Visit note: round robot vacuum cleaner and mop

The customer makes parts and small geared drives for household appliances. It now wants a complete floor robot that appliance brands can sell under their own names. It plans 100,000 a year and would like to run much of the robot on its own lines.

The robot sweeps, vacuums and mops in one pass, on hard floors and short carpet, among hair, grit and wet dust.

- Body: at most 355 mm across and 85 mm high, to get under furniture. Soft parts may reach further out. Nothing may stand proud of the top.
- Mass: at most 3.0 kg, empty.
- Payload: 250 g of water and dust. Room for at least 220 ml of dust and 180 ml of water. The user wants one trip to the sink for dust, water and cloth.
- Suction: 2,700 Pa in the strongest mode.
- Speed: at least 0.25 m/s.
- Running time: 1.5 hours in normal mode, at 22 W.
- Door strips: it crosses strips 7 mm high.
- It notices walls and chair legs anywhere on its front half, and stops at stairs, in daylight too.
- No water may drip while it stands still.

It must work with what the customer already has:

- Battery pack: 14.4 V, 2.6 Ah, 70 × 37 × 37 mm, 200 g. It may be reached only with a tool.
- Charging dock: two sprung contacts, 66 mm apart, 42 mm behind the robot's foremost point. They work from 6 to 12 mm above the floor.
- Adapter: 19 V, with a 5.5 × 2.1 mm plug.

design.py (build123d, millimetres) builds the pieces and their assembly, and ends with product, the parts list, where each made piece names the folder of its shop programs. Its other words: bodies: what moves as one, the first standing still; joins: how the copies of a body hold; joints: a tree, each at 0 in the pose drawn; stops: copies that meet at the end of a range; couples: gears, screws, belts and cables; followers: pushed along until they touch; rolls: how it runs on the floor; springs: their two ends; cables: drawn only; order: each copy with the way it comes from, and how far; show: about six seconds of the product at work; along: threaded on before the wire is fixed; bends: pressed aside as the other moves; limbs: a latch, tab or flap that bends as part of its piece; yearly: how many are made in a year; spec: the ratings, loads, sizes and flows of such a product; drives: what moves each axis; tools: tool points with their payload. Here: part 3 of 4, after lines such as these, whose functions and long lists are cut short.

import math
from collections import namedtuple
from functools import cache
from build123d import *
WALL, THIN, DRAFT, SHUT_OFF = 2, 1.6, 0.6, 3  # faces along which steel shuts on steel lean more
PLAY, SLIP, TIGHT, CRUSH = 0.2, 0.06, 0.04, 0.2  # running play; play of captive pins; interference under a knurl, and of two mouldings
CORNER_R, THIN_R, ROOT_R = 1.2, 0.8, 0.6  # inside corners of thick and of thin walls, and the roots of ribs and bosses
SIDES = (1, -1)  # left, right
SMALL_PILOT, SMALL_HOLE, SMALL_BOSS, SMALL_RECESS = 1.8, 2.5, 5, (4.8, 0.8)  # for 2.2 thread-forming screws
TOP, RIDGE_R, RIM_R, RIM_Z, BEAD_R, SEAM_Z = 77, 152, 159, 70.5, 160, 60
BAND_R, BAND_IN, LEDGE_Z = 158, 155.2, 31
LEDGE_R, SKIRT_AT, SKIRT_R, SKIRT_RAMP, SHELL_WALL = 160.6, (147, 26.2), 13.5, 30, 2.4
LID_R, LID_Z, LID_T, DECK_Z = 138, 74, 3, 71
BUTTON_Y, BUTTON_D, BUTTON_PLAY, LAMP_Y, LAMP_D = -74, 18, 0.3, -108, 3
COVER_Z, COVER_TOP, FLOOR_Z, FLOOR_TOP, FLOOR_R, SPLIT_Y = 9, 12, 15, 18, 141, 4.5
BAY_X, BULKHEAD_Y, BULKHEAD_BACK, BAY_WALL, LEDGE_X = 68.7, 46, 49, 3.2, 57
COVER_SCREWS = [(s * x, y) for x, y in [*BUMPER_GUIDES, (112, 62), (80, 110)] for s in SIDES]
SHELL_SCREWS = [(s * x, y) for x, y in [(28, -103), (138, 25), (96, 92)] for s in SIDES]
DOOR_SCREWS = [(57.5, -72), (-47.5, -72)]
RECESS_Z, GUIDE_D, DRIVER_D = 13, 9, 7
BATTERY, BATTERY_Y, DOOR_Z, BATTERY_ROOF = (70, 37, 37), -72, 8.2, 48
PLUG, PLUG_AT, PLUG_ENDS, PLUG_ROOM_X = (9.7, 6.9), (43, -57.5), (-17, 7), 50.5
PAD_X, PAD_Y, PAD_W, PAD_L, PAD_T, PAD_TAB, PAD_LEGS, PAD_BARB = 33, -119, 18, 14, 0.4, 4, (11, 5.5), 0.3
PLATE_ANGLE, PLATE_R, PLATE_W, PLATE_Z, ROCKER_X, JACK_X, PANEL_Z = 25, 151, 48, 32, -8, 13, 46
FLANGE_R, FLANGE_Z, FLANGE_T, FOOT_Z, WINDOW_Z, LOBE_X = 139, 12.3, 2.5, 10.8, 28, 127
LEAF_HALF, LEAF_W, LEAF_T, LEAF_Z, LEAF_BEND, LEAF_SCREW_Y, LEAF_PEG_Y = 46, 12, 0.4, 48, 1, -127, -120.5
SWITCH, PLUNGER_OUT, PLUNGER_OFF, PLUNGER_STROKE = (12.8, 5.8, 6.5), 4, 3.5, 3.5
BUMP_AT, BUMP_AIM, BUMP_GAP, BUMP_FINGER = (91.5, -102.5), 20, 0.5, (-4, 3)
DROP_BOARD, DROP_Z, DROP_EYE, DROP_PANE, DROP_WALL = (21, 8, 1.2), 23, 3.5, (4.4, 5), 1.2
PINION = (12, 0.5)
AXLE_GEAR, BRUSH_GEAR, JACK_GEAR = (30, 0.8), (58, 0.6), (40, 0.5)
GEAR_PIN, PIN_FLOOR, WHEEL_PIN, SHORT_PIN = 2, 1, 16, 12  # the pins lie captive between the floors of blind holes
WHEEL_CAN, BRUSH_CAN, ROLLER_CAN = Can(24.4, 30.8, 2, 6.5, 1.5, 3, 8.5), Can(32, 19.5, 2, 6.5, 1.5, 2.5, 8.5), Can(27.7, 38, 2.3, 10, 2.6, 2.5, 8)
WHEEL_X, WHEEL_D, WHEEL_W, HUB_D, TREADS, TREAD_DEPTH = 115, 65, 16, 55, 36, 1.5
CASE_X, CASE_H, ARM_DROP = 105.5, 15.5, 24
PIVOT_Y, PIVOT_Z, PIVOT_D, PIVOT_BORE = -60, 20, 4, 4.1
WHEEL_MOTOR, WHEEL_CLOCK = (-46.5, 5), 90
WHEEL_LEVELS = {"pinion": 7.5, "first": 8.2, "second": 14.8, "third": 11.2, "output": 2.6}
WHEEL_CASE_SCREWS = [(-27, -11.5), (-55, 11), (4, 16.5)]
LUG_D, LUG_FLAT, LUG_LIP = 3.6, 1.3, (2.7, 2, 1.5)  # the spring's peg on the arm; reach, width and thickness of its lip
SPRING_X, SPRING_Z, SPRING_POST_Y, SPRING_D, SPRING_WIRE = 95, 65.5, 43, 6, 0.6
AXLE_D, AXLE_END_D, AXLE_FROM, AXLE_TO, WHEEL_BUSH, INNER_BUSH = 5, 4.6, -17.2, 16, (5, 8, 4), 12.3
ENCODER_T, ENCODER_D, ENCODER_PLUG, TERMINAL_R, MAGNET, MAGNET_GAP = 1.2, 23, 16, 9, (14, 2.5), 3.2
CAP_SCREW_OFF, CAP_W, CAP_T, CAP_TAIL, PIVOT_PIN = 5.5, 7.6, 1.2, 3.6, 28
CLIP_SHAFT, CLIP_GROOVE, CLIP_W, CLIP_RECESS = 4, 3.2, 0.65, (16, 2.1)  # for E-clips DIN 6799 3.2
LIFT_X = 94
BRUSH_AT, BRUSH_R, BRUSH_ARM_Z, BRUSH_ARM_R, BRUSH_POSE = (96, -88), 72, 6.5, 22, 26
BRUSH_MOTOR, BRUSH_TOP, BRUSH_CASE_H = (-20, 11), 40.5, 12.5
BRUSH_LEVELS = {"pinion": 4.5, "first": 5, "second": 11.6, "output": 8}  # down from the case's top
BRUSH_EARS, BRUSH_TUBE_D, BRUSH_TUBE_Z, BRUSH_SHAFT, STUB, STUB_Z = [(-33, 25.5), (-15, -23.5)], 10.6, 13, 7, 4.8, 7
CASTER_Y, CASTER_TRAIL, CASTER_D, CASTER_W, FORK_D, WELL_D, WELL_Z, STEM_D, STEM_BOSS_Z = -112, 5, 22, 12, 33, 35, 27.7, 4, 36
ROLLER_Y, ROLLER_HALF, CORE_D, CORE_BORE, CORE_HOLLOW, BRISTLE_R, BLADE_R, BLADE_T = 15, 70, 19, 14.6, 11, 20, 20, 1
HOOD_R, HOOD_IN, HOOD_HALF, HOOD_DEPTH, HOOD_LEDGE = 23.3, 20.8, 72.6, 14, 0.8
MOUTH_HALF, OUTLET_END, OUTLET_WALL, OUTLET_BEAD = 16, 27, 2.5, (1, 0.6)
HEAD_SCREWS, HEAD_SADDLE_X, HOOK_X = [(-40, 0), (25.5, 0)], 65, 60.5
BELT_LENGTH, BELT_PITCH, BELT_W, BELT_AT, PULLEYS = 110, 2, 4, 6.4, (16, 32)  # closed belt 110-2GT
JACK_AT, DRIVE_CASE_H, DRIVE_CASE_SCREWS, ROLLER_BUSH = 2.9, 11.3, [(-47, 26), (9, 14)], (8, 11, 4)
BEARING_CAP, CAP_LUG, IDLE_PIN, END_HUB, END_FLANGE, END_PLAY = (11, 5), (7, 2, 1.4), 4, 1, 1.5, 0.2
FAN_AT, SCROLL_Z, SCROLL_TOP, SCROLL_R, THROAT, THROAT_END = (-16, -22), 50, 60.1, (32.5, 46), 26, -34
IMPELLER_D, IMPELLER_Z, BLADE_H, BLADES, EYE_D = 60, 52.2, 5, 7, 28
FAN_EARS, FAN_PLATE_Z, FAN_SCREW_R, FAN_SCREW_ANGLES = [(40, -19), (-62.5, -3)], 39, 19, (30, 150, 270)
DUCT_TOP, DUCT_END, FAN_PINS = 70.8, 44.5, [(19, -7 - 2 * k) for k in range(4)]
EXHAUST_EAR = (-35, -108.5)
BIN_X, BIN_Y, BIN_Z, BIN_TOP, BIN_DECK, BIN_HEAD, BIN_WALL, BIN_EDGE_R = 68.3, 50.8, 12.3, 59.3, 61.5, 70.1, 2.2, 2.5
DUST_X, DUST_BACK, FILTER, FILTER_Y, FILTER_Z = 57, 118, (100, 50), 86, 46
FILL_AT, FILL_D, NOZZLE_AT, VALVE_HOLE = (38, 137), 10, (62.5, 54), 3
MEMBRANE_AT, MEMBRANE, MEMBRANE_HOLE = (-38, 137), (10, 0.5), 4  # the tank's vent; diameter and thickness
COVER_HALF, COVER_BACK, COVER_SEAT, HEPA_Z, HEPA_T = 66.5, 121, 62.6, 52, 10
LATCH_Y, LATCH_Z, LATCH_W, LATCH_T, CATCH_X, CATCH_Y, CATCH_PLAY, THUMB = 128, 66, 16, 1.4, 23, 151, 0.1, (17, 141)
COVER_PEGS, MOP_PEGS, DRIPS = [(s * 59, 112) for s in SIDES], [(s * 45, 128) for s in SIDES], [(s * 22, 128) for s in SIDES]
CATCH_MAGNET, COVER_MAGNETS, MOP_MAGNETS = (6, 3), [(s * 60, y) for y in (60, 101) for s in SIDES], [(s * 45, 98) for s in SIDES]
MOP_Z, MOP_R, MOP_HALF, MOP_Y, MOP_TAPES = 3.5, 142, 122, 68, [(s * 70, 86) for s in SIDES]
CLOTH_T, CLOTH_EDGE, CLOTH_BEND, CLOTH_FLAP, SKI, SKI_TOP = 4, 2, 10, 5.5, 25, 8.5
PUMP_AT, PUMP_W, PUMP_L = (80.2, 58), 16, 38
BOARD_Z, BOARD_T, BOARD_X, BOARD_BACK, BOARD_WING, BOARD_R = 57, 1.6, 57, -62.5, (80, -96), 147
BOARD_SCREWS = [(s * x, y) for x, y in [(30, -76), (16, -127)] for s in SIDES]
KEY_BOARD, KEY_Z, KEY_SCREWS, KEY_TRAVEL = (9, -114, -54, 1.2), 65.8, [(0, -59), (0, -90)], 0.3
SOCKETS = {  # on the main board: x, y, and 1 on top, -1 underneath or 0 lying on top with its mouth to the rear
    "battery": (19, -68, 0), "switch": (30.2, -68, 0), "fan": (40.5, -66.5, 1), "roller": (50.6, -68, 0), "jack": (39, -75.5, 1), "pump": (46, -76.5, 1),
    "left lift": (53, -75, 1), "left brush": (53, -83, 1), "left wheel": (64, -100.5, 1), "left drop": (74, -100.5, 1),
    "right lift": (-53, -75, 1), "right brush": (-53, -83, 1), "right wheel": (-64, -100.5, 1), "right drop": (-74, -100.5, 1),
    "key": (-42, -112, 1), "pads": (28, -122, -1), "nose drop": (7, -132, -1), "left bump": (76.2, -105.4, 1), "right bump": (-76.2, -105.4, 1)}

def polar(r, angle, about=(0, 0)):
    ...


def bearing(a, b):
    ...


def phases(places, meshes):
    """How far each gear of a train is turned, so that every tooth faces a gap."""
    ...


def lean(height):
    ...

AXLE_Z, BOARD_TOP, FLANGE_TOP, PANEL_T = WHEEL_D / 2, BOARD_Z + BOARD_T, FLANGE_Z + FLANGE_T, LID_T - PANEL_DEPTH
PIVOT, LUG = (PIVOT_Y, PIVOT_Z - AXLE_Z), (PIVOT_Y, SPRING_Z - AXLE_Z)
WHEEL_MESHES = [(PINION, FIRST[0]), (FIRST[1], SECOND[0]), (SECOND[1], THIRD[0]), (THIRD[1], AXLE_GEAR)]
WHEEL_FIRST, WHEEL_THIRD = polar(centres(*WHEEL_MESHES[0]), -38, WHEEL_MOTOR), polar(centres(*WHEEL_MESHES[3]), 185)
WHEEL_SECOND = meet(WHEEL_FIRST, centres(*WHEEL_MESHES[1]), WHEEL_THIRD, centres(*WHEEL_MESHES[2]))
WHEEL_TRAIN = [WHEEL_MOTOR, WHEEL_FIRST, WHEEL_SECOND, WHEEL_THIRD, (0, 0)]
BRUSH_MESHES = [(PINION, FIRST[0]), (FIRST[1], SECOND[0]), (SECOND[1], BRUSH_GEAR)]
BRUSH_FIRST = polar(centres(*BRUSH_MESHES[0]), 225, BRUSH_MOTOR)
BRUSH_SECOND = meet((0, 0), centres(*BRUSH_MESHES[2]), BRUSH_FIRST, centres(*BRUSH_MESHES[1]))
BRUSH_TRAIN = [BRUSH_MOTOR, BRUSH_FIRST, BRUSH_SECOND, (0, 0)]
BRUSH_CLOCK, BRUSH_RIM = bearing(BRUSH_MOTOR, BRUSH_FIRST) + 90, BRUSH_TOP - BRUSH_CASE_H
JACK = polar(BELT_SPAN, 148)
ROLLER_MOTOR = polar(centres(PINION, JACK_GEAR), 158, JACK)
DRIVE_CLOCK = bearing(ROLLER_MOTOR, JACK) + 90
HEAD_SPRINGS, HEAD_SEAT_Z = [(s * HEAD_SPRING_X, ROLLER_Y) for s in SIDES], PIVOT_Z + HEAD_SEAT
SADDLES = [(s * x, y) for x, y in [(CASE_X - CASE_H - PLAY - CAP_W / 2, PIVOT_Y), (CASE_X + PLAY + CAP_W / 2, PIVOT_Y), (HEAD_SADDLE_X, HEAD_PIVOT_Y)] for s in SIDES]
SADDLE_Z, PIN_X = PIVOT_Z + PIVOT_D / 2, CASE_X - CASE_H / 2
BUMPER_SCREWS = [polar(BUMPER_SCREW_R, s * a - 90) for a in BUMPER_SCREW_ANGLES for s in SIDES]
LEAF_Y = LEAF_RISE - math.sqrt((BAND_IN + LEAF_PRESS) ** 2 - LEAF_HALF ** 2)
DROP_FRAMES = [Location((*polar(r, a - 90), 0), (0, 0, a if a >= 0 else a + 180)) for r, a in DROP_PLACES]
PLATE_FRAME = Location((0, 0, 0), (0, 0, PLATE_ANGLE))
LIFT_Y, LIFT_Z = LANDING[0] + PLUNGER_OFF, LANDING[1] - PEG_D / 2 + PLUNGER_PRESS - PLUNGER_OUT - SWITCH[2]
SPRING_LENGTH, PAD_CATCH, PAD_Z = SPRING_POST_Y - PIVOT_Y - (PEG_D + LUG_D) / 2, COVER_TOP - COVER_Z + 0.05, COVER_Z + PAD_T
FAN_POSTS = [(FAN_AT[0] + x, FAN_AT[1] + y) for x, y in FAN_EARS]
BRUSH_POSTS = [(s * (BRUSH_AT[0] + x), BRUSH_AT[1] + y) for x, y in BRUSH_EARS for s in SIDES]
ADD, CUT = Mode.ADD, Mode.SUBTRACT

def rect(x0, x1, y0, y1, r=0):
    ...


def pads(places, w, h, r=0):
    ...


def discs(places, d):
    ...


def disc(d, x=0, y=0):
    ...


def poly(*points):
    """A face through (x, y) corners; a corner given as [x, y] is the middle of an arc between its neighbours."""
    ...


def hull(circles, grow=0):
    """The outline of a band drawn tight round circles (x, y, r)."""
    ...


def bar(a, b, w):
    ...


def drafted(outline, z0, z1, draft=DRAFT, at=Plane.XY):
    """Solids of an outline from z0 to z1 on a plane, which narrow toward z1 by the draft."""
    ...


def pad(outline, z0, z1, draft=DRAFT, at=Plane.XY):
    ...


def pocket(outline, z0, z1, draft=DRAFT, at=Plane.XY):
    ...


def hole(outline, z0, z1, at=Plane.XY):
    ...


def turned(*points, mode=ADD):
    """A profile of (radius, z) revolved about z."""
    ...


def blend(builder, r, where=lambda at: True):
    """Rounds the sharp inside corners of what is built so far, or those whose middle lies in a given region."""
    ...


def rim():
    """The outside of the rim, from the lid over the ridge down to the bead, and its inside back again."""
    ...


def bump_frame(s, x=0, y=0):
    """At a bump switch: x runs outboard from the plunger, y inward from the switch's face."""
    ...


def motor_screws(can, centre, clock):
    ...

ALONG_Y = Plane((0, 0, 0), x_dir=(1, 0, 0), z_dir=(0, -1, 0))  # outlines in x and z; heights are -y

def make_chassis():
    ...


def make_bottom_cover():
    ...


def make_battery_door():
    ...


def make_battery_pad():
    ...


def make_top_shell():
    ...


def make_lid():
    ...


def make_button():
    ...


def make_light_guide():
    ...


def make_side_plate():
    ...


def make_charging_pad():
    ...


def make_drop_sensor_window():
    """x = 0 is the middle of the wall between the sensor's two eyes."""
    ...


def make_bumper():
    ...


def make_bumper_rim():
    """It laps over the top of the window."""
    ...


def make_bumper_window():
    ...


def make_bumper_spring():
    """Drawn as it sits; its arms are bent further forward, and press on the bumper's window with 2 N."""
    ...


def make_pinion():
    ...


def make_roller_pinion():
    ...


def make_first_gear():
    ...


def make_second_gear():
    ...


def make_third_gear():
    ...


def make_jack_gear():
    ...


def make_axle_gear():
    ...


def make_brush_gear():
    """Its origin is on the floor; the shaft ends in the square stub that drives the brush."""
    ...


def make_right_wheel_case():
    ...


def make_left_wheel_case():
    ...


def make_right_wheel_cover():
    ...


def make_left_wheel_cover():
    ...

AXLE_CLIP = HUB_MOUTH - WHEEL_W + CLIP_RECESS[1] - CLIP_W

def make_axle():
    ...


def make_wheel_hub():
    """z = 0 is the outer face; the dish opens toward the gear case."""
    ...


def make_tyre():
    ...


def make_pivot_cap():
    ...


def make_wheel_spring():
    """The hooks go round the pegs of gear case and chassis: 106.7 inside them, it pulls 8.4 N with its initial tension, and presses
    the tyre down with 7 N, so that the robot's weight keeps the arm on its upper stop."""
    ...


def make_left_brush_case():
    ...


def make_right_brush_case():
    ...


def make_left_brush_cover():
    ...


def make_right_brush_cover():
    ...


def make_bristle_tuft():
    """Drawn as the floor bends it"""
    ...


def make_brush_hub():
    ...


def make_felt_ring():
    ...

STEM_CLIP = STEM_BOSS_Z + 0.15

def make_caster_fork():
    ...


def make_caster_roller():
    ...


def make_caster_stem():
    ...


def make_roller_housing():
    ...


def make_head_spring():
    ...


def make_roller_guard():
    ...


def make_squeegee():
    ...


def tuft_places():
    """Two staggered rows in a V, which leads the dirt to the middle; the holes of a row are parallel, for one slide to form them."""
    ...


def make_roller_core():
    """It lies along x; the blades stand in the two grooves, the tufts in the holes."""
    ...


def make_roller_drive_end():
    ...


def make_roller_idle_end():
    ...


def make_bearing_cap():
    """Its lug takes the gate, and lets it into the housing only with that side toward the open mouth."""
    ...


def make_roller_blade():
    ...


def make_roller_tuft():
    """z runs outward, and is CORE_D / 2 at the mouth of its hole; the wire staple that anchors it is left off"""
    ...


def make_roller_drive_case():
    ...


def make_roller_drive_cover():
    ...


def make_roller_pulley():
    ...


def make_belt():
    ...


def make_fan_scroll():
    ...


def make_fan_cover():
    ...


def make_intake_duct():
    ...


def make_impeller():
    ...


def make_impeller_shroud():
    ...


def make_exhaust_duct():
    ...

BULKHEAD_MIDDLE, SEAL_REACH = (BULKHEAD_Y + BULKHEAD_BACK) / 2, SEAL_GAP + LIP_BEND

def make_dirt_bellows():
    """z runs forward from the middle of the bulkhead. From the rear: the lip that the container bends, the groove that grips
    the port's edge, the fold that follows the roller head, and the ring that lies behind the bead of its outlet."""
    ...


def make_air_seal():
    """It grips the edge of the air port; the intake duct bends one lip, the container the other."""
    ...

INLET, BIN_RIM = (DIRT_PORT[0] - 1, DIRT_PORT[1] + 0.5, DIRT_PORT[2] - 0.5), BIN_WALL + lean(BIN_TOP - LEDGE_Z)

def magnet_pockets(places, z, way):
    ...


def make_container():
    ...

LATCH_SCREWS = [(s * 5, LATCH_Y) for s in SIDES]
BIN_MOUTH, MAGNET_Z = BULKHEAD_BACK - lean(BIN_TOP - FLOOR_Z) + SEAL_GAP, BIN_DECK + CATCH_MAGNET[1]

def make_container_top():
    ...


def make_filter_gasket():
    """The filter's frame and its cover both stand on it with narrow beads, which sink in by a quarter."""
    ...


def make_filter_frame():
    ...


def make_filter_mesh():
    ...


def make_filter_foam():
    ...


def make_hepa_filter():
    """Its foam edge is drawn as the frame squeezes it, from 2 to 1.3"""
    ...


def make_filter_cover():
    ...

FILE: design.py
@cache
def make_latch():
    """A springy arm with two barbs; its button fills a notch in the rim."""
    z, top, barb, (half, front) = LATCH_Z, LATCH_Z + LATCH_T, CATCH_Y - CATCH_PLAY, THUMB
    outer = rim()[0][:4]
    with BuildPart() as p:
        pad(rect(-half, half, front, 200) & disc(2 * RIM_R + 0.1), z, TOP)
        turned((0, z), (0, LID_Z), *outer, (RIM_R + 0.05, z), mode=Mode.INTERSECT)
        pad(rect(-LATCH_W / 2, LATCH_W / 2, LATCH_Y - 3.5, front + 2, 1.5) + rect(-CATCH_X - 2.5, CATCH_X + 2.5, front, CATCH_Y, 0.7), z, top)
        with BuildPart(mode=CUT):
            pad(rect(THIN - half, half - THIN, front + THIN, 200) & disc(2 * (RIM_R - THIN)), z, TOP)
            turned((0, z), (0, LID_Z - THIN), *[(r - 0.4, height - THIN) for r, height in outer], (RIM_R, z), mode=Mode.INTERSECT)
        blend(p, THIN_R)
        ramp = poly((barb - 8, top), (barb, top), (barb - 0.05, RIM_Z + 1), (barb - 1, RIM_Z + 1))
        for s in SIDES:
            add(drafted(ramp, -30, 30, 0, Plane.YZ)[0] & drafted(pads([(s * CATCH_X, barb)], WALL, 30), top, TOP)[0])
        blend(p, ROOT_R, lambda at: abs(at.X) > CATCH_X - WALL and barb - 7 < at.Y < barb - 1)
        hole(discs(LATCH_SCREWS, SMALL_HOLE), z, top)
    return p.part


@cache
def make_inlet_flap():
    with BuildPart() as p:
        pad(rect(-INLET[0] - 2, INLET[0] + 2, INLET[1] - 2, INLET[2] + 6, 1.5), 0, 0.5, 0)
    return p.part


@cache
def make_fill_plug():
    with BuildPart() as p:
        pad(hull([(0, 0, FILL_D / 2 + 2), (-11, 0, 3)]), 0, 1.6)
        turned((0, 0), (FILL_D / 2 + 0.3, 0), (FILL_D / 2 + 0.3, -2.3), (FILL_D / 2 + 0.7, -2.7), (FILL_D / 2 - 0.5, -4.5), (0, -4.5))  # the bead snaps under the tank's top
        pocket(disc(FILL_D - 3.4), -4.5, 0, 2)
    return p.part


@cache
def make_air_nozzle():
    """z = 0 is the bulkhead's rear face; the lip seals on the flange of the container's air valve, and the stub takes a 2 x 4 tube."""
    with BuildPart() as p:
        turned((0.9, 0.8), (2.3, 2.5), (2.75, 2.1), (1.7, 0.8), (3.5, 0.8), (3.5, 0), (2.2, 0), (2.2, -2.4), (1.5, -3.4), (1.4, -8), (0.7, -8))
    return p.part


def mop_outline(front, grow=0):
    return disc(2 * (MOP_R + grow)) & rect(-MOP_HALF - grow, MOP_HALF + grow, front, 200)


def mop_face(depth, flap=CLOTH_FLAP):
    """A line through the cloth at a depth under its back, from where it leaves the floor to its front edge."""
    centre, r = (MOP_Y, CLOTH_T + CLOTH_BEND), CLOTH_BEND + depth
    knee = polar(r, -90 - SKI, centre)
    return polar(r, -90, centre), list(polar(r, -90 - SKI / 2, centre)), knee, polar(flap, 180 - SKI, knee)


def ski_profile():
    """The holder's underside, from the front: the ski, its heel, and the seat of the cloth."""
    seat = mop_face(CLOTH_T - MOP_Z, CLOTH_FLAP + PLAY)
    slope = math.tan(math.radians(SKI))
    heel = seat[-1][0] - (seat[-1][1] - MOP_Z) * slope
    return (heel - 0.5 - (SKI_TOP - 0.5 - MOP_Z) / slope, SKI_TOP - 0.5), (heel - 0.5, MOP_Z), (heel, MOP_Z), *seat[::-1]


@cache
def make_mop_holder():
    top = MOP_Z + 3
    with BuildPart() as p:
        under = ski_profile()
        (tip, _), (heel, _) = under[:2]
        pad(mop_outline(tip - 1), MOP_Z, SKI_TOP)
        back = [(MOP_Y - 2, top), (heel + 4.5, SKI_TOP), (heel + 1, SKI_TOP), (heel - 0.8, top - 0.5), (tip + 4, SKI_TOP), (tip, SKI_TOP)]
        add(drafted(poly(*under, (200, MOP_Z), (200, top), *back), -200, 200, 0, Plane.YZ), mode=Mode.INTERSECT)
        pad(mop_outline(MOP_Y - 4, -0.2) - mop_outline(0, -1.8), top, COVER_Z - 1.5)
        pad(rect(-LEDGE_X + 2, LEDGE_X - 2, MOP_Y + 2, 120, 4) - rect(-LEDGE_X + 3.5, LEDGE_X - 3.5, MOP_Y + 3.5, 118.5, 2.5) + rect(-0.75, 0.75, MOP_Y + 3, 119), top, BIN_Z)
        pad(discs(MOP_PEGS + DRIPS, 8) + discs(MOP_MAGNETS, 9), top, BIN_Z)
        pad(discs(MOP_PEGS, 5), BIN_Z, BIN_Z + 3.5, 0)
        pocket(discs(MOP_PEGS, 4.6), MOP_Z, BIN_Z - 1.7)
        pocket(discs(MOP_PEGS, 2.2), BIN_Z - 1.7, BIN_Z + 2.2)
        pocket(discs(DRIPS, 5), MOP_Z, BIN_Z)
        pocket(discs(MOP_MAGNETS, 5), MOP_Z, BIN_Z - CATCH_MAGNET[1] - 1.7)
        magnet_pockets(MOP_MAGNETS, BIN_Z, -1)
    return p.part


@cache
def make_mop_cloth():
    """The holder presses its pile on the floor; its front edge is turned up behind the ski."""
    with BuildPart() as p:
        pad(poly(*mop_face(CLOTH_T), *mop_face(0)[::-1], (200, CLOTH_T), (200, 0)), -200, 200, 0, Plane.YZ)
        add(drafted(mop_outline(0, CLOTH_EDGE), 0, COVER_Z, 0), mode=Mode.INTERSECT)
    return p.part


# Boards
def main_board_outline():
    x, y = BOARD_WING
    tip = -math.sqrt(BOARD_R ** 2 - x * x)
    with BuildSketch() as s:
        add(poly((BOARD_X, BOARD_BACK), (-BOARD_X, BOARD_BACK), (-BOARD_X, y), (-x, y), (-x, tip), [0, -BOARD_R], (x, tip), (x, y), (BOARD_X, y)))
        fillet(s.vertices(), 2)
    return s.sketch


def key_board_outline():
    return rect(-KEY_BOARD[0], KEY_BOARD[0], *KEY_BOARD[1:3], 2)


def drop_board_outline():
    return pads([(0, 0)], *DROP_BOARD[:2], 1)


def encoder_board_outline():
    return hull([(0, 0, ENCODER_D / 2), (-3, ENCODER_PLUG + 1.5, 3), (3, ENCODER_PLUG + 1.5, 3)])


def bare_board(outline, thickness, holes=()):
    with BuildPart() as p:
        pad(outline, 0, thickness, 0)
        for places, d in holes:
            hole(discs(places, d), 0, thickness)
    return p.part


TERMINALS = [(s * TERMINAL_R, 0) for s in SIDES]


@cache
def make_main_board():
    return bare_board(main_board_outline(), BOARD_T, [(BOARD_SCREWS + SHELL_SCREWS[:2], 3.2)])


@cache
def make_button_board():
    return bare_board(key_board_outline(), KEY_BOARD[3], [(KEY_SCREWS, 2.7)])


@cache
def make_drop_sensor_board():
    return bare_board(drop_board_outline(), DROP_BOARD[2])


@cache
def make_encoder_board():
    return bare_board(encoder_board_outline(), ENCODER_T, [([(0, 0)], 7), (TERMINALS, 1.6)])


# Bought parts
@cache
def make_screw(d, length, head, high, point):
    with BuildPart() as p:
        turned((0, -length), (d * (0.1 if point > 1 else 0.38), -length), (d / 2, point - length), (d / 2, 0), (head / 2, 0), (head / 2, high * 0.55), (head * 0.32, high), (0, high))
        hole(pads([(0, 0)], d, d / 4) + pads([(0, 0)], d / 4, d), high * 0.45, high)
    return p.part


@cache
def make_pin(d, length, edge=None):
    with BuildPart() as p:
        pad(disc(d), 0, length, 0)
        chamfer(p.edges().filter_by(GeomType.CIRCLE), edge or d / 10)
    return p.part


@cache
def make_ring(bore, outside, length):
    with BuildPart() as p:
        pad(disc(outside) - disc(bore), 0, length, 0)
    return p.part


@cache
def make_motor_can(can):
    """The front face is at z = 0, with two threaded holes; the terminals stand on the back."""
    with BuildPart() as p:
        pad(disc(can.d), -can.length, 0, 0)
        chamfer(p.edges().filter_by(GeomType.CIRCLE), 0.6)
        pad(disc(can.pilot), -can.length - 1.4, can.pilot_h, 0)
        pad(discs(TERMINALS, 1.5), -can.length - 2.6, -can.length, 0)
        hole(disc(can.shaft + 0.1), -can.length - 2, can.pilot_h)
        hole(discs(motor_screws(can, (0, 0), 90), can.screw), -4, 0)
    return p.part


@cache
def make_motor_shaft(can, back, front):
    """The knurl under the pinion is drawn plain"""
    with BuildPart() as p:
        pad(disc(can.shaft), -can.length - back, front, 0)
    return p.part


@cache
def make_fan_motor():
    ears = [polar(FAN_SCREW_R, a) for a in FAN_SCREW_ANGLES]
    with BuildPart() as p:
        pad(disc(30) + [bar((0, 0), ear, 7) for ear in ears], 0, 1, 0)
        pad(disc(29) + rect(5, 18, -14.5, -5.5), 0.5, 2.2, 0)
        pad(pads(FAN_PINS, 3, 0.6), 0.8, 1.4, 0)
        pad(disc(8), 2.2, 4, 0)
        pad(disc(21), 4, 10.5, 0)
        hole(disc(3.1), 1, 11)
        hole(discs(ears, SMALL_HOLE), 0, 1)
    return p.part


@cache
def make_fan_rotor():
    """The knurl under the impeller is drawn plain"""
    with BuildPart() as p:
        pad(disc(26), 3.3, 12.6, 0)
        hole(disc(21.8), 3.3, 11.4)
        pad(disc(3), 1.2, IMPELLER_Z + 5 - FAN_PLATE_Z, 0)
    return p.part


@cache
def make_switch_body():
    with BuildPart() as p:
        pad(pads([(0, 0)], *SWITCH[:2]), 0, SWITCH[2], 0)
        hole(disc(1.9, PLUNGER_OFF), 1, SWITCH[2])
    return p.part


@cache
def make_switch_plunger():
    with BuildPart() as p:
        pad(disc(1.8, PLUNGER_OFF), 1 + PLUNGER_STROKE, SWITCH[2] + PLUNGER_OUT, 0)
    return p.part


@cache
def make_key_switch():
    with BuildPart() as p:
        pad(pads([(0, 0)], 6, 6), 0, 3.4, 0)
        hole(disc(3.6), 2, 3.4)
    return p.part


@cache
def make_key_stem():
    with BuildPart() as p:
        pad(disc(3.5), 2 + KEY_TRAVEL, 4.3, 0)
    return p.part


@cache
def make_battery():
    with BuildPart() as p:
        pad(pads([(0, 0)], *BATTERY[1:], 9), -BATTERY[0] / 2, BATTERY[0] / 2, 0, Plane.YZ)
    return p.part


@cache
def make_battery_plug():
    """Both halves, mated; z = 0 is the face of the panel. The ears that spring out behind it are drawn solid"""
    with BuildPart() as p:
        pad(pads([(0, 0)], *PLUG), *PLUG_ENDS, 0)
        pad(pads([(0, 0)], PLUG[0] + 2.7, PLUG[1]), -1, 0, 0)
        pad(pads([(0, 0)], PLUG[0] + 0.9, 3), 1.85, PLUG_ENDS[1] - 1, 6)
    return p.part


@cache
def make_check_valve():
    """The flow runs from the flange to the bill, which is drawn open"""
    with BuildPart() as p:
        turned((0.5, 0.8), (3.25, 0.8), (3.25, 0), (1.7, 0), (1.7, -3), (0.9, -5), (0.5, -5))
    return p.part


@cache
def make_tank_vent():
    """The membrane and its adhesive ring are drawn as one disc"""
    with BuildPart() as p:
        pad(disc(MEMBRANE[0]), 0, MEMBRANE[1], 0)
    return p.part


@cache
def make_pump():
    """It lies along y, the outlet toward the front."""
    with BuildPart() as p:
        pad(pads([(0, 0)], PUMP_W, PUMP_W, 2), -18, 0, 0, ALONG_Y)
        pad(disc(15), -PUMP_L, -18, 0, ALONG_Y)
        pad(disc(3) - disc(1.6), 0, 5, 0, ALONG_Y)
    return p.part


@cache
def make_rocker_switch():
    """The wings that snap behind the panel are left off"""
    with BuildPart() as p:
        pad(pads([(0, 0)], 21, 15), 0, 2, 0)
        pad(pads([(0, 0)], 19, 12.7), -11, 0, 0)
        pad(pads([(s * 3.5, 0) for s in SIDES], 0.8, 4.8), -17, -11, 0)
        pad(poly((-8, 2), (8, 2), (8.3, 3), (0, 3.2), (-8.3, 5)), -5, 5, 0, ALONG_Y)
    return p.part


@cache
def make_jack():
    with BuildPart() as p:
        turned((0, -13), (3.25, -13), (3.25, -8), (4, -8), (4, 0), (5, 0), (5, 2), (2.8, 2), (2.8, -7), (1, -7), (1, 0.5), (0, 0.5))
    return p.part


@cache
def make_jack_nut():
    with BuildPart() as p:
        with BuildSketch():
            RegularPolygon(6.5, 6, major_radius=False)
            Circle(4, mode=CUT)
        extrude(amount=4)
    return p.part


@cache
def make_e_clip():
    with BuildPart() as p:
        pad(disc(7) - disc(CLIP_GROOVE) - poly((0, -1.2), (5, -1.9), (5, 1.9), (0, 1.2)), 0, 0.6, 0)
    return p.part

@cache
def make_mop_tape():
    with BuildPart() as p:
        pad(pads([(0, 0)], 50, 20, 3), 0, 0.5, 0)
    return p.part


# Places
UP, DOWN, FRONT, BACK = (0, 0, 1), (0, 0, -1), (0, -1, 0), (0, 1, 0)
WHEEL_PHASES, BRUSH_PHASES = phases(WHEEL_TRAIN, WHEEL_MESHES), phases(BRUSH_TRAIN, BRUSH_MESHES)
JACK_PHASE = phases([ROLLER_MOTOR, JACK], [(PINION, JACK_GEAR)])[1]
BRUSH_TURN = BRUSH_POSE + math.remainder(BRUSH_PHASES[3] - BRUSH_POSE, 360 / BRUSH_GEAR[0])
ROLLER_AT = (0, ROLLER_Y, PIVOT_Z)
KEY_TOP = KEY_Z + KEY_BOARD[3]


def upright(place, z, turn=0, way=1):
    return Plane((place[0], place[1], z), x_dir=(*polar(1, turn), 0), z_dir=(0, 0, way)).location


def crosswise(x, y, z, way, turn=0):
    return Plane((x, y, z), x_dir=(0, *polar(1, turn)), z_dir=(way, 0, 0)).location


def on_arm(s, place, height, turn=0, way=1):
    return crosswise(s * (CASE_X - height), place[0], AXLE_Z + place[1], -s * way, turn)


def on_head(place, height, turn=0, way=1):
    return crosswise(HOOD_HALF + height, ROLLER_Y + place[0], PIVOT_Z + place[1], way, turn)


def on_brush(s, place, z, turn=0, way=1):
    return upright((s * (BRUSH_AT[0] + place[0]), BRUSH_AT[1] + place[1]), z, 90 + s * (turn - 90), way)


def on_plate(along, out=0):
    return PLATE_FRAME * crosswise(PLATE_R + out, along, PANEL_Z, 1)


def on_wall(y, z, tilt, x=0):
    """A face across the robot that leans back by tilt; z of the piece points forward."""
    return Location((x, y, z), (90 - tilt, 0, 0))


def switch_places():
    """The two lift switches, then the two bumper switches."""
    lifts = [upright((s * LIFT_X, LIFT_Y), LIFT_Z, -90) for s in SIDES]
    aims = [Vector(*polar(1, s * BUMP_AIM - 90)) for s in SIDES]
    seats = [bump_frame(s, -PLUNGER_OFF, SWITCH[2]).position + Vector(0, 0, FLOOR_TOP + SWITCH[1] / 2) for s in SIDES]
    return lifts + [Plane(seat, x_dir=Vector(UP).cross(aim) * s, z_dir=aim).location for s, seat, aim in zip(SIDES, seats, aims)]


if __name__ == "__main__":
    big_screw, small_screw = make_screw(2.9, 9.5, 5.5, 2.4, 2.3), make_screw(2.2, 6.5, 4.2, 1.8, 1.7)
    m3_screw, m25_screw, magnet = make_screw(3, 5, 5.6, 2.4, 0.4), make_screw(2.5, 5, 5, 2.1, 0.3), make_pin(*CATCH_MAGNET, 0.2)
    home, fan, roller, caster = Location(), Location(FAN_AT), Location(ROLLER_AT), Location((0, CASTER_Y))
    assembly = Compound(children=[
        home * make_chassis(),  # Chassis-1
        home * make_bottom_cover(),  # Bottom cover-1
        home * make_battery_door(),  # Battery door-1
        home * make_top_shell(),  # Top shell-1
        home * make_lid(),  # Lid-1
        upright((0, BUTTON_Y), LID_Z) * make_button(),  # Button-1
        upright((0, LAMP_Y), LID_Z) * make_light_guide(),  # Light guide-1
        on_plate(0) * Location((0, -PANEL_Z, 0)) * make_side_plate(),  # Side plate-1
        on_plate(ROCKER_X) * make_rocker_switch(),  # Power switch-1
        on_plate(JACK_X) * make_jack(),  # Charging jack-1
        on_plate(JACK_X, -WALL - 4) * make_jack_nut(),  # Jack nut-1
        *[upright((s * PAD_X, PAD_Y), PAD_Z, 90 + s * 90) * make_charging_pad() for s in SIDES],  # Charging pad
        *[frame * upright((-DROP_EYE, 0), COVER_TOP, turn) * make_drop_sensor_window() for frame in DROP_FRAMES for turn in (0, 180)],  # Drop sensor window
        *[frame * Location((0, 0, DROP_Z)) * make_drop_sensor_board() for frame in DROP_FRAMES],  # Drop sensor board
        upright((0, 0), BOARD_Z) * make_main_board(),  # Main board-1
        upright((0, 0), KEY_Z) * make_button_board(),  # Button board-1
        upright((0, BUTTON_Y), KEY_TOP) * make_key_switch(),  # Key switch-1
        upright((0, BUTTON_Y), KEY_TOP) * make_key_stem(),  # Key stem-1
        upright((0, BATTERY_Y), DOOR_Z + 1.8 + BATTERY[2] / 2) * make_battery(),  # Battery-1
        upright((0, BATTERY_Y), BATTERY_ROOF, 0, -1) * make_battery_pad(),  # Battery pad-1
        upright(PLUG_AT, BATTERY_ROOF) * make_battery_plug(),  # Battery plug-1
        *[place * make_switch_body() for place in switch_places()],  # Microswitch
        *[place * make_switch_plunger() for place in switch_places()],  # Switch plunger
        upright(PUMP_AT, FLOOR_TOP + PUMP_W / 2) * make_pump(),  # Air pump-1
        on_wall(BULKHEAD_BACK - lean(NOZZLE_AT[1] - FLOOR_Z), NOZZLE_AT[1], 180, NOZZLE_AT[0]) * make_air_nozzle(),  # Air nozzle-1
        on_wall(BULKHEAD_MIDDLE, 0, 0) * make_dirt_bellows(),  # Dirt bellows-1
        on_wall(BULKHEAD_MIDDLE, 0, 0) * make_air_seal(),  # Air seal-1
        home * make_bumper(),  # Bumper-1
        home * make_bumper_window(),  # Bumper window-1
        home * make_bumper_rim(),  # Bumper rim-1
        upright((0, LEAF_Y), LEAF_Z) * make_bumper_spring(),  # Bumper spring-1
        on_arm(1, (0, 0), 0, 0, -1) * make_left_wheel_case(),  # Left wheel case-1
        on_arm(-1, (0, 0), 0) * make_right_wheel_case(),  # Right wheel case-1
        on_arm(1, (0, 0), 0, 0, -1) * make_left_wheel_cover(),  # Left wheel cover-1
        on_arm(-1, (0, 0), 0) * make_right_wheel_cover(),  # Right wheel cover-1
        *[on_arm(s, WHEEL_MOTOR, 0) * make_motor_can(WHEEL_CAN) for s in SIDES],  # Wheel motor
        *[on_arm(s, WHEEL_MOTOR, 0) * make_motor_shaft(WHEEL_CAN, MAGNET_GAP + MAGNET[1], WHEEL_LEVELS["pinion"] + 4) for s in SIDES],  # Wheel motor rotor
        *[on_arm(s, WHEEL_MOTOR, -WHEEL_CAN.length, 90 - s * 90, -1) * make_encoder_board() for s in SIDES],  # Encoder board
        *[on_arm(s, WHEEL_MOTOR, -WHEEL_CAN.length - MAGNET_GAP, 0, -1) * make_ring(WHEEL_CAN.shaft - TIGHT, *MAGNET) for s in SIDES],  # Encoder magnet
        *[place * make_pinion() for place in [*(on_arm(s, WHEEL_MOTOR, WHEEL_LEVELS["pinion"]) for s in SIDES), *(on_brush(s, BRUSH_MOTOR, BRUSH_TOP - BRUSH_LEVELS["pinion"], 0, -1) for s in SIDES)]],  # Pinion
        *[place * make_first_gear() for place in [*(on_arm(s, WHEEL_FIRST, WHEEL_LEVELS["first"], WHEEL_PHASES[1]) for s in SIDES), *(on_brush(s, BRUSH_FIRST, BRUSH_TOP - BRUSH_LEVELS["first"], BRUSH_PHASES[1], -1) for s in SIDES)]],  # First gear
        *[place * make_second_gear() for place in [*(on_arm(s, WHEEL_SECOND, WHEEL_LEVELS["second"], WHEEL_PHASES[2], -1) for s in SIDES), *(on_brush(s, BRUSH_SECOND, BRUSH_TOP - BRUSH_LEVELS["second"], BRUSH_PHASES[2]) for s in SIDES)]],  # Second gear
        *[on_arm(s, WHEEL_THIRD, WHEEL_LEVELS["third"], WHEEL_PHASES[3], -1) * make_third_gear() for s in SIDES],  # Third gear
        *[on_arm(s, (0, 0), WHEEL_LEVELS["output"], WHEEL_PHASES[4]) * make_axle_gear() for s in SIDES],  # Axle gear
        *[on_arm(s, place, PIN_FLOOR) * make_pin(GEAR_PIN, WHEEL_PIN) for s in SIDES for place in WHEEL_TRAIN[1:4]],  # Wheel gear pin
        *[on_arm(s, (0, 0), height) * make_ring(WHEEL_BUSH[0] + 0.04, *WHEEL_BUSH[1:]) for height in (0, INNER_BUSH) for s in SIDES],  # Axle bush
        *[on_arm(s, (0, 0), 0) * make_axle() for s in SIDES],  # Axle
        *[on_arm(s, (0, 0), CASE_X - WHEEL_X - WHEEL_W / 2) * make_wheel_hub() for s in SIDES],  # Wheel hub
        *[on_arm(s, (0, 0), CASE_X - WHEEL_X - WHEEL_W / 2) * make_tyre() for s in SIDES],  # Tyre
        *[on_arm(s, (0, 0), AXLE_CLIP + 0.03, -90) * make_e_clip() for s in SIDES],  # Wheel clip
        *[on_arm(s, PIVOT, (CASE_H - PIVOT_PIN) / 2) * make_pin(PIVOT_D, PIVOT_PIN) for s in SIDES],  # Pivot pin
        *[upright(place, SADDLE_Z) * make_pivot_cap() for place in SADDLES],  # Pivot cap
        *[Plane((s * SPRING_X, PIVOT_Y + LUG_D / 2, SPRING_Z), z_dir=BACK).location * make_wheel_spring() for s in SIDES],  # Wheel spring
        upright(BRUSH_AT, 0) * make_left_brush_case(),  # Left brush case-1
        upright((-BRUSH_AT[0], BRUSH_AT[1]), 0) * make_right_brush_case(),  # Right brush case-1
        upright(BRUSH_AT, 0) * make_left_brush_cover(),  # Left brush cover-1
        upright((-BRUSH_AT[0], BRUSH_AT[1]), 0) * make_right_brush_cover(),  # Right brush cover-1
        *[on_brush(s, BRUSH_MOTOR, BRUSH_TOP, BRUSH_CLOCK - 90, -1) * make_motor_can(BRUSH_CAN) for s in SIDES],  # Brush motor
        *[on_brush(s, BRUSH_MOTOR, BRUSH_TOP, 0, -1) * make_motor_shaft(BRUSH_CAN, 1, BRUSH_LEVELS["pinion"] + 4) for s in SIDES],  # Brush motor rotor
        *[on_brush(s, place, BRUSH_RIM - WALL + PIN_FLOOR) * make_pin(GEAR_PIN, SHORT_PIN) for s in SIDES for place in BRUSH_TRAIN[1:3]],  # Brush gear pin
        *[on_brush(s, (0, 0), 0, BRUSH_TURN) * make_brush_gear() for s in SIDES],  # Brush gear
        *[on_brush(s, (0, 0), BRUSH_TUBE_Z - 1.5) * make_felt_ring() for s in SIDES],  # Felt ring
        *[on_brush(s, (0, 0), 0, BRUSH_TURN) * make_brush_hub() for s in SIDES],  # Brush hub
        *[on_brush(s, (0, 0), 0, BRUSH_TURN + 120 * k) * make_bristle_tuft() for s in SIDES for k in range(3)],  # Bristle tuft
        caster * make_caster_fork(),  # Caster fork-1
        caster * make_caster_stem(),  # Caster stem-1
        upright((0, CASTER_Y), STEM_CLIP + 0.02) * make_e_clip(),  # Caster clip-1
        crosswise(0, CASTER_Y + CASTER_TRAIL, CASTER_D / 2, 1) * make_caster_roller(),  # Caster roller-1
        crosswise(-8, CASTER_Y + CASTER_TRAIL, CASTER_D / 2, 1) * make_pin(GEAR_PIN, 16),  # Caster pin-1
        roller * make_roller_housing(),  # Roller housing-1
        roller * make_roller_guard(),  # Roller guard-1
        *[upright(place, HEAD_SEAT_Z) * make_head_spring() for place in HEAD_SPRINGS],  # Head spring
        on_wall(ROLLER_Y + MOUTH_HALF, (PIVOT_Z - HOOD_DEPTH) / 2, 0) * make_squeegee(),  # Squeegee-1
        roller * make_roller_core(),  # Roller core-1
        crosswise(ROLLER_HALF, ROLLER_Y, PIVOT_Z, 1) * make_roller_drive_end(),  # Roller drive end-1
        crosswise(-ROLLER_HALF, ROLLER_Y, PIVOT_Z, -1) * make_roller_idle_end(),  # Roller idle end-1
        crosswise(-ROLLER_HALF - END_PLAY, ROLLER_Y, PIVOT_Z, -1) * make_bearing_cap(),  # Bearing cap-1
        *[roller * Rot(s * 90, 0, 0) * make_roller_blade() for s in SIDES],  # Roller blade
        *[roller * place.location * make_roller_tuft() for place in tuft_places()],  # Roller tuft
        on_head((0, 0), 0) * make_roller_drive_case(),  # Roller drive case-1
        on_head((0, 0), 0) * make_roller_drive_cover(),  # Roller drive cover-1
        on_head(ROLLER_MOTOR, 0, DRIVE_CLOCK - 90) * make_motor_can(ROLLER_CAN),  # Roller motor-1
        on_head(ROLLER_MOTOR, 0) * make_motor_shaft(ROLLER_CAN, 1, JACK_AT + 4),  # Roller motor rotor-1
        on_head(ROLLER_MOTOR, JACK_AT) * make_roller_pinion(),  # Roller pinion-1
        on_head(JACK, JACK_AT, JACK_PHASE) * make_jack_gear(),  # Jack gear-1
        on_head(JACK, PIN_FLOOR) * make_pin(GEAR_PIN, SHORT_PIN),  # Jack pin-1
        on_head((0, 0), 0) * make_roller_pulley(),  # Roller pulley-1
        on_head((0, 0), WALL - ROLLER_BUSH[2]) * make_ring(*ROLLER_BUSH),  # Roller bush-1
        on_head((0, 0), BELT_AT) * make_belt(),  # Belt-1
        fan * make_fan_scroll(),  # Fan scroll-1
        fan * make_fan_cover(),  # Fan cover-1
        fan * make_intake_duct(),  # Intake duct-1
        upright(FAN_AT, FAN_PLATE_Z) * make_fan_motor(),  # Fan motor-1
        upright(FAN_AT, FAN_PLATE_Z) * make_fan_rotor(),  # Fan motor rotor-1
        upright(FAN_AT, IMPELLER_Z) * make_impeller(),  # Impeller-1
        upright(FAN_AT, IMPELLER_Z + 1.2 + BLADE_H) * make_impeller_shroud(),  # Impeller shroud-1
        home * make_exhaust_duct(),  # Exhaust duct-1
        home * make_container(),  # Container-1
        home * make_container_top(),  # Container top-1
        *[upright(place, BIN_Z + SHELL_WALL) * make_check_valve() for place in DRIPS],  # Drip valve
        on_wall(BIN_Y + lean(NOZZLE_AT[1] - LEDGE_Z), NOZZLE_AT[1], DRAFT, NOZZLE_AT[0]) * make_check_valve(),  # Air valve-1
        *[upright(place, MAGNET_Z, 0, way) * magnet for way in (-1, 1) for place in COVER_MAGNETS],  # Cover magnet
        *[upright(place, BIN_Z, 0, way) * magnet for way in (1, -1) for place in MOP_MAGNETS],  # Mop magnet
        upright((0, 0), BIN_DECK) * make_filter_gasket(),  # Filter gasket-1
        home * make_filter_frame(),  # Filter frame-1
        upright((0, FILTER_Y), FILTER_Z + 1.5) * make_filter_mesh(),  # Filter mesh-1
        upright((0, FILTER_Y), FILTER_Z + 2) * make_filter_foam(),  # Filter foam-1
        upright((0, FILTER_Y), HEPA_Z) * make_hepa_filter(),  # HEPA filter-1
        home * make_filter_cover(),  # Filter cover-1
        home * make_latch(),  # Latch-1
        on_wall(BIN_Y + BIN_RIM + lean(BIN_TOP) + 0.5, 0, -DRAFT) * make_inlet_flap(),  # Inlet flap-1
        upright(FILL_AT, BIN_DECK, 170) * make_fill_plug(),  # Fill plug-1
        upright(MEMBRANE_AT, BIN_DECK) * make_tank_vent(),  # Tank vent-1
        home * make_mop_holder(),  # Mop holder-1
        *[upright(place, MOP_Z - 0.5) * make_mop_tape() for place in MOP_TAPES],  # Mop tape
        home * make_mop_cloth(),  # Mop cloth-1
        *[upright(place, RECESS_Z, 0, -1) * big_screw for place in COVER_SCREWS],  # Cover screw
        *[upright(place, RECESS_Z, 0, -1) * big_screw for place in DOOR_SCREWS],  # Door screw
        *[upright(place, (BOARD_Z if k < 2 else BOARD_TOP) - WALL, 0, -1) * big_screw for k, place in enumerate(SHELL_SCREWS)],  # Shell screw
        *[upright(place, BOARD_TOP) * big_screw for place in BOARD_SCREWS],  # Board screw
        *[upright(place, BRUSH_RIM + THIN) * big_screw for place in BRUSH_POSTS],  # Brush case screw
        *[upright(place, SCROLL_Z + WALL) * big_screw for place in FAN_POSTS],  # Fan screw
        upright(EXHAUST_EAR, SCROLL_Z) * big_screw,  # Duct screw-1
        upright((0, LEAF_SCREW_Y), LEAF_Z + LEAF_T) * big_screw,  # Leaf screw-1
        *[upright((x, y - CAP_SCREW_OFF), SADDLE_Z + CAP_T) * big_screw for x, y in SADDLES],  # Cap screw
        *[on_arm(s, place, CASE_H + WALL - SMALL_RECESS[1]) * small_screw for s in SIDES for place in WHEEL_CASE_SCREWS],  # Wheel case screw
        *[on_head(place, WALL) * small_screw for place in HEAD_SCREWS],  # Drive case screw
        *[on_head(place, DRIVE_CASE_H + WALL - SMALL_RECESS[1]) * small_screw for place in DRIVE_CASE_SCREWS],  # Drive cover screw
        *[upright(place, WINDOW_Z + WALL) * small_screw for place in BUMPER_SCREWS],  # Bumper screw
        *[upright(place, KEY_Z, 0, -1) * small_screw for place in KEY_SCREWS],  # Button board screw
        *[upright(polar(FAN_SCREW_R, a, FAN_AT), FAN_PLATE_Z, 0, -1) * small_screw for a in FAN_SCREW_ANGLES],  # Fan motor screw
        *[on_brush(s, (0, 0), STUB_Z - 1.5, 0, -1) * small_screw for s in SIDES],  # Brush screw
        *[upright(place, LATCH_Z + LATCH_T) * small_screw for place in LATCH_SCREWS],  # Latch screw
        *[on_arm(s, place, WALL) * m3_screw for s in SIDES for place in motor_screws(WHEEL_CAN, WHEEL_MOTOR, WHEEL_CLOCK)],  # Wheel motor screw
        *[on_brush(s, place, BRUSH_TOP - WALL, 0, -1) * m25_screw for s in SIDES for place in motor_screws(BRUSH_CAN, BRUSH_MOTOR, BRUSH_CLOCK)],  # Brush motor screw
        *[on_head(place, WALL) * m25_screw for place in motor_screws(ROLLER_CAN, ROLLER_MOTOR, DRIVE_CLOCK)],  # Roller motor screw
    ])


# The product
def n(name, *numbers):
    return [f"{name}-{k}" for k in numbers or (1,)]


def every(name, count):
    return n(name, *range(1, count + 1))


def share(name, k, count):
    """The k-th set of count copies."""
    return n(name, *range((k - 1) * count + 1, k * count + 1))


def xyz(location):
    return [round(v, 3) for v in location.position]


def put(copies, way, travel):
    return {"put": copies, "from": list(way), "travel": travel}


def joint(name, on, at, axis, kind="hinge", **more):
    return {"name": name, "type": kind, "on": on, "moves": name, "at": list(at), "axis": list(axis), **more}


def gearing(names, copies, meshes):
    """Couples of a train, listed from the motor to the output, which leads."""
    return [{"follows": a, "drive": b, "ratio": -driven[0] / driver[0], "between": [p, q]} for a, b, p, q, (driver, driven) in zip(names, names[1:], copies, copies[1:], meshes)]


def cable(d, finish, start, *points, end):
    """A cable through (x, y, z) on the frame or (body, x, y, z), leaving and arriving in the given ways."""
    bodies, spots = [p[0] if len(p) == 4 else "frame" for p in points], [Vector(*p[-3:]) for p in points]
    ways = [Vector(start), *(((b - a).normalized() + (c - b).normalized()).normalized() for a, b, c in zip(spots, spots[1:], spots[2:])), Vector(end)]
    return {"d": d, "finish": finish, "through": [[body, [round(v, 2) for v in spot], [round(v, 3) for v in way]] for body, spot, way in zip(bodies, spots, ways)]}


def lead(socket, colours, *points, ends=(), end=DOWN, d=1):
    """Cores side by side from a socket of the main board; they may part at last to ends of their own."""
    x, y, side = SOCKETS[socket]
    points, colours = [(x, y, {1: BOARD_TOP, -1: BOARD_Z, 0: BOARD_TOP + 4}[side]), *points], colours.split()
    across = bearing((x, y), (ends[0] if ends else points[-1])[-3:]) + 90 if side else 180
    shifted = lambda k: [(*p[:-3], *polar((k - len(colours) / 2 + 0.5) * (d + 0.05), across, p[-3:]), p[-1]) for p in points]
    ends = sorted(ends, key=lambda p: Vector(*polar(1, across)).dot(Vector(*p[-3:])))
    return [cable(d, f"{colour} plastic", (0, 0, side) if side else BACK, *shifted(k), *ends[k:k + 1], end=end) for k, colour in enumerate(colours)]


def made(material, finish, *names, **more):
    return {name: {"folder": name.lower().replace(" ", "_"), "material": material, "finish": finish, **more} for name in names}


def bought(what, *names, **more):
    return {name: {"bought": what, **more} for name in names}


def motor(name, can, what, grams):
    holes = [{"male": False, "d": can.screw, "pitch": {3: 0.5, 2.5: 0.45}[can.screw], "from": [0, s * can.screw_r, 0], "to": [0, s * can.screw_r, -4]} for s in SIDES]
    what += ", with a knurled shaft and suppression capacitors"
    return bought(what, name, material="steel", finish="zinc steel", grams=grams, threads=holes) | bought(what, f"{name} rotor", material="steel", finish="steel")


BLACK, GREY, WHITE = "#1c1c1d plastic", "#6b6e72 plastic", "#ecebe4 plastic"
FAN_MOTOR = "brushless outer-rotor fan motor with driver board, Hall speed sensor, ball bearings and a knurled shaft, 14.4 V 20 W 21000 rpm"
DETECTOR = "sealed long-stroke microswitch with leads, 3.5 mm of travel, trips at 1 mm and 0.4 N, 30 V 0.1 A"
pieces = (
    made("ABS", BLACK, "Chassis", "Bottom cover", "Battery door", "Side plate", "Bumper", "Wheel hub", "Roller housing", "Roller core", "Mop holder")
    | made("PA6-GF30", BLACK, "Left wheel case", "Right wheel case", "Left wheel cover", "Right wheel cover", "Roller drive case", "Roller drive cover")
    | made("PC-ABS", BLACK, "Container", "Container top")
    | made("ABS", GREY, "Roller guard", "Fan scroll", "Fan cover", "Intake duct", "Exhaust duct", "Impeller", "Impeller shroud", "Filter frame", "Filter cover")
    | made("PC-ABS", "#303133 plastic", "Top shell", "Bumper rim")
    | made("PC", "#2a2623 gloss plastic", "Lid", "Button")
    | made("PC", "#0e0e0f gloss plastic", "Bumper window")  # black to the eye, clear to infrared
    | made("PC", "clear", "Light guide", "Drop sensor window")
    | made("acetal (POM)", WHITE, "First gear", "Third gear", "Brush gear", "Jack gear", "Roller drive end", "Roller idle end")
    | made("acetal (POM)", BLACK, "Caster fork", "Brush hub") | made("acetal (POM)", "#303133 plastic", "Latch")
    | made("PA6", "#e4dcc4 plastic", "Pinion", "Roller pinion", "Second gear", "Axle gear", "Roller pulley", "Bearing cap")
    | made("PA6", BLACK, "Left brush case", "Right brush case", "Left brush cover", "Right brush cover", "Caster roller")
    | made("TPE", "#2b2b2c rubber", "Tyre")
    | made("silicone", "#9aa0a6 rubber", "Fill plug", "Air nozzle") | made("silicone", "#9aa0a6 rubber", "Dirt bellows", "Air seal", flexible=True)
    | made("rubber EPDM", "#55585c rubber", "Roller blade", "Squeegee", "Inlet flap")
    | made("foam", "#262626 foam", "Filter gasket", "Filter foam", "Battery pad")  # the filter has open cells, the others closed ones
    | made("felt", "#8d949b felt", "Felt ring", "Mop cloth")  # the cloth is a microfibre pile with a looped back
    | made("fabric", "#c9d2de fabric", "Filter mesh")
    | made("cold-heading steel C10C", "nickel", "Axle")
    | made("cold-heading steel C10C", "zinc steel", "Caster stem")
    | made("steel DC01", "zinc steel", "Pivot cap")
    | made("spring steel", "zinc steel", "Wheel spring", "Head spring")
    | made("phosphor bronze", "phosphor bronze", "Bumper spring", flexible=True)
    | made("brass C260", "nickel", "Charging pad")
    | made("FR4", "green", "Main board", "Button board", "Drop sensor board", "Encoder board")
    | motor("Wheel motor", WHEEL_CAN, "brushed DC motor 370, 14.4 V 4800 rpm 4 W", 53)
    | motor("Brush motor", BRUSH_CAN, "brushed DC motor 500, 14.4 V 6000 rpm 2 W", 46)
    | motor("Roller motor", ROLLER_CAN, "brushed DC motor 385, 14.4 V 7500 rpm 10 W", 79)
    | bought(FAN_MOTOR, "Fan motor", material="steel", finish="zinc steel", grams=34) | bought(FAN_MOTOR, "Fan motor rotor", material="steel", finish="steel", grams=18)
    | bought("lithium-ion battery pack, 4 x 18650, 14.4 V 2.6 Ah, with protection board and thermistor", "Battery", finish="#8fce5a plastic", grams=200)
    | bought("micro diaphragm air pump 030, 12 V 1 W, 500 ml/min", "Air pump", finish=WHITE, grams=22)
    | bought("self-adhesive vent disc 10 x 0.5 with an oil-repellent PTFE membrane, 4 mm open, 50 ml/min at 20 mbar", "Tank vent", finish="white plastic", grams=0.05)
    | bought(DETECTOR, "Microswitch", finish=BLACK, grams=1.2) | bought(DETECTOR, "Switch plunger", finish="red plastic", grams=0.1)
    | bought("3-way latching plug and panel socket, 3 mm pitch, 18 AWG, 8.5 A", "Battery plug", finish=BLACK, grams=2)
    | bought("silicone duckbill check valve for a 3 mm hole, opens at 10 mbar", "Drip valve", "Air valve", material="silicone", finish="#c8643c rubber")
    | bought("tactile switch 6 x 6 x 4.3, 12 V 50 mA", "Key switch", finish="steel", grams=0.2)
    | bought("tactile switch 6 x 6 x 4.3, 12 V 50 mA", "Key stem", finish=BLACK, grams=0.03)
    | bought("rubber-bonded ferrite encoder ring magnet 14 x 2 x 2.5, 12 poles", "Encoder magnet", finish="#3a3a3c plastic", grams=1.5)
    | bought("sintered bronze bush 5 x 8 x 4", "Axle bush", material="sintered bronze", finish="bronze")
    | bought("sintered bronze bush 8 x 11 x 4", "Roller bush", material="sintered bronze", finish="bronze")
    | bought("toothed belt 110-2GT (GT2, 2 mm pitch), 4 wide", "Belt", material="rubber", finish="black rubber")
    | bought("nylon bristle tuft, 0.15 filaments", "Bristle tuft", material="PA6", finish="#b4b4ae plastic", flexible=True)
    | bought("nylon bristle tuft, 0.2 filaments, with its staple", "Roller tuft", material="PA6", finish="#303030 plastic", grams=0.08)
    | bought("pleated HEPA filter cartridge 98 x 48 x 10, edged with 2 mm foam", "HEPA filter", material="paper", finish="white plastic", grams=12)
    | bought("self-adhesive hook tape 50 x 20", "Mop tape", material="fabric", finish=BLACK)
    | bought("SWITCH rocker", "Power switch") | bought("JACK 5.5x2.1", "Charging jack") | bought("ISO4035 M8x1", "Jack nut") | bought("DIN6799 3.2", "Caster clip", "Wheel clip")
    | bought("MAGNET 6x3", "Cover magnet", "Mop magnet") | bought("grooved pin ISO 8741 2 x 16", "Caster pin", material="steel", finish="zinc steel")  # the pin's grooves are drawn plain
    | bought("ISO2338 2x16", "Wheel gear pin") | bought("ISO2338 2x12", "Brush gear pin", "Jack pin") | bought("ISO2338 4x28", "Pivot pin")
    | bought("TAPPING 2.9x9.5", "Cover screw", "Door screw", "Shell screw", "Board screw", "Brush case screw", "Fan screw", "Duct screw", "Leaf screw", "Cap screw")
    | bought("TAPPING 2.2x6.5", "Wheel case screw", "Drive case screw", "Drive cover screw", "Bumper screw", "Button board screw", "Fan motor screw", "Brush screw", "Latch screw")
    | bought("ISO7045 M3x5", "Wheel motor screw") | bought("ISO7045 M2.5x5", "Brush motor screw", "Roller motor screw"))  # the motors' screws have a locking patch

bodies, joints, joins, couples, stops, followers, springs, drives, cables = {"frame": n("Chassis")}, [], [], [], [], [], [], [], []
arm_groups, brush_groups, brush_steps = [], [], []
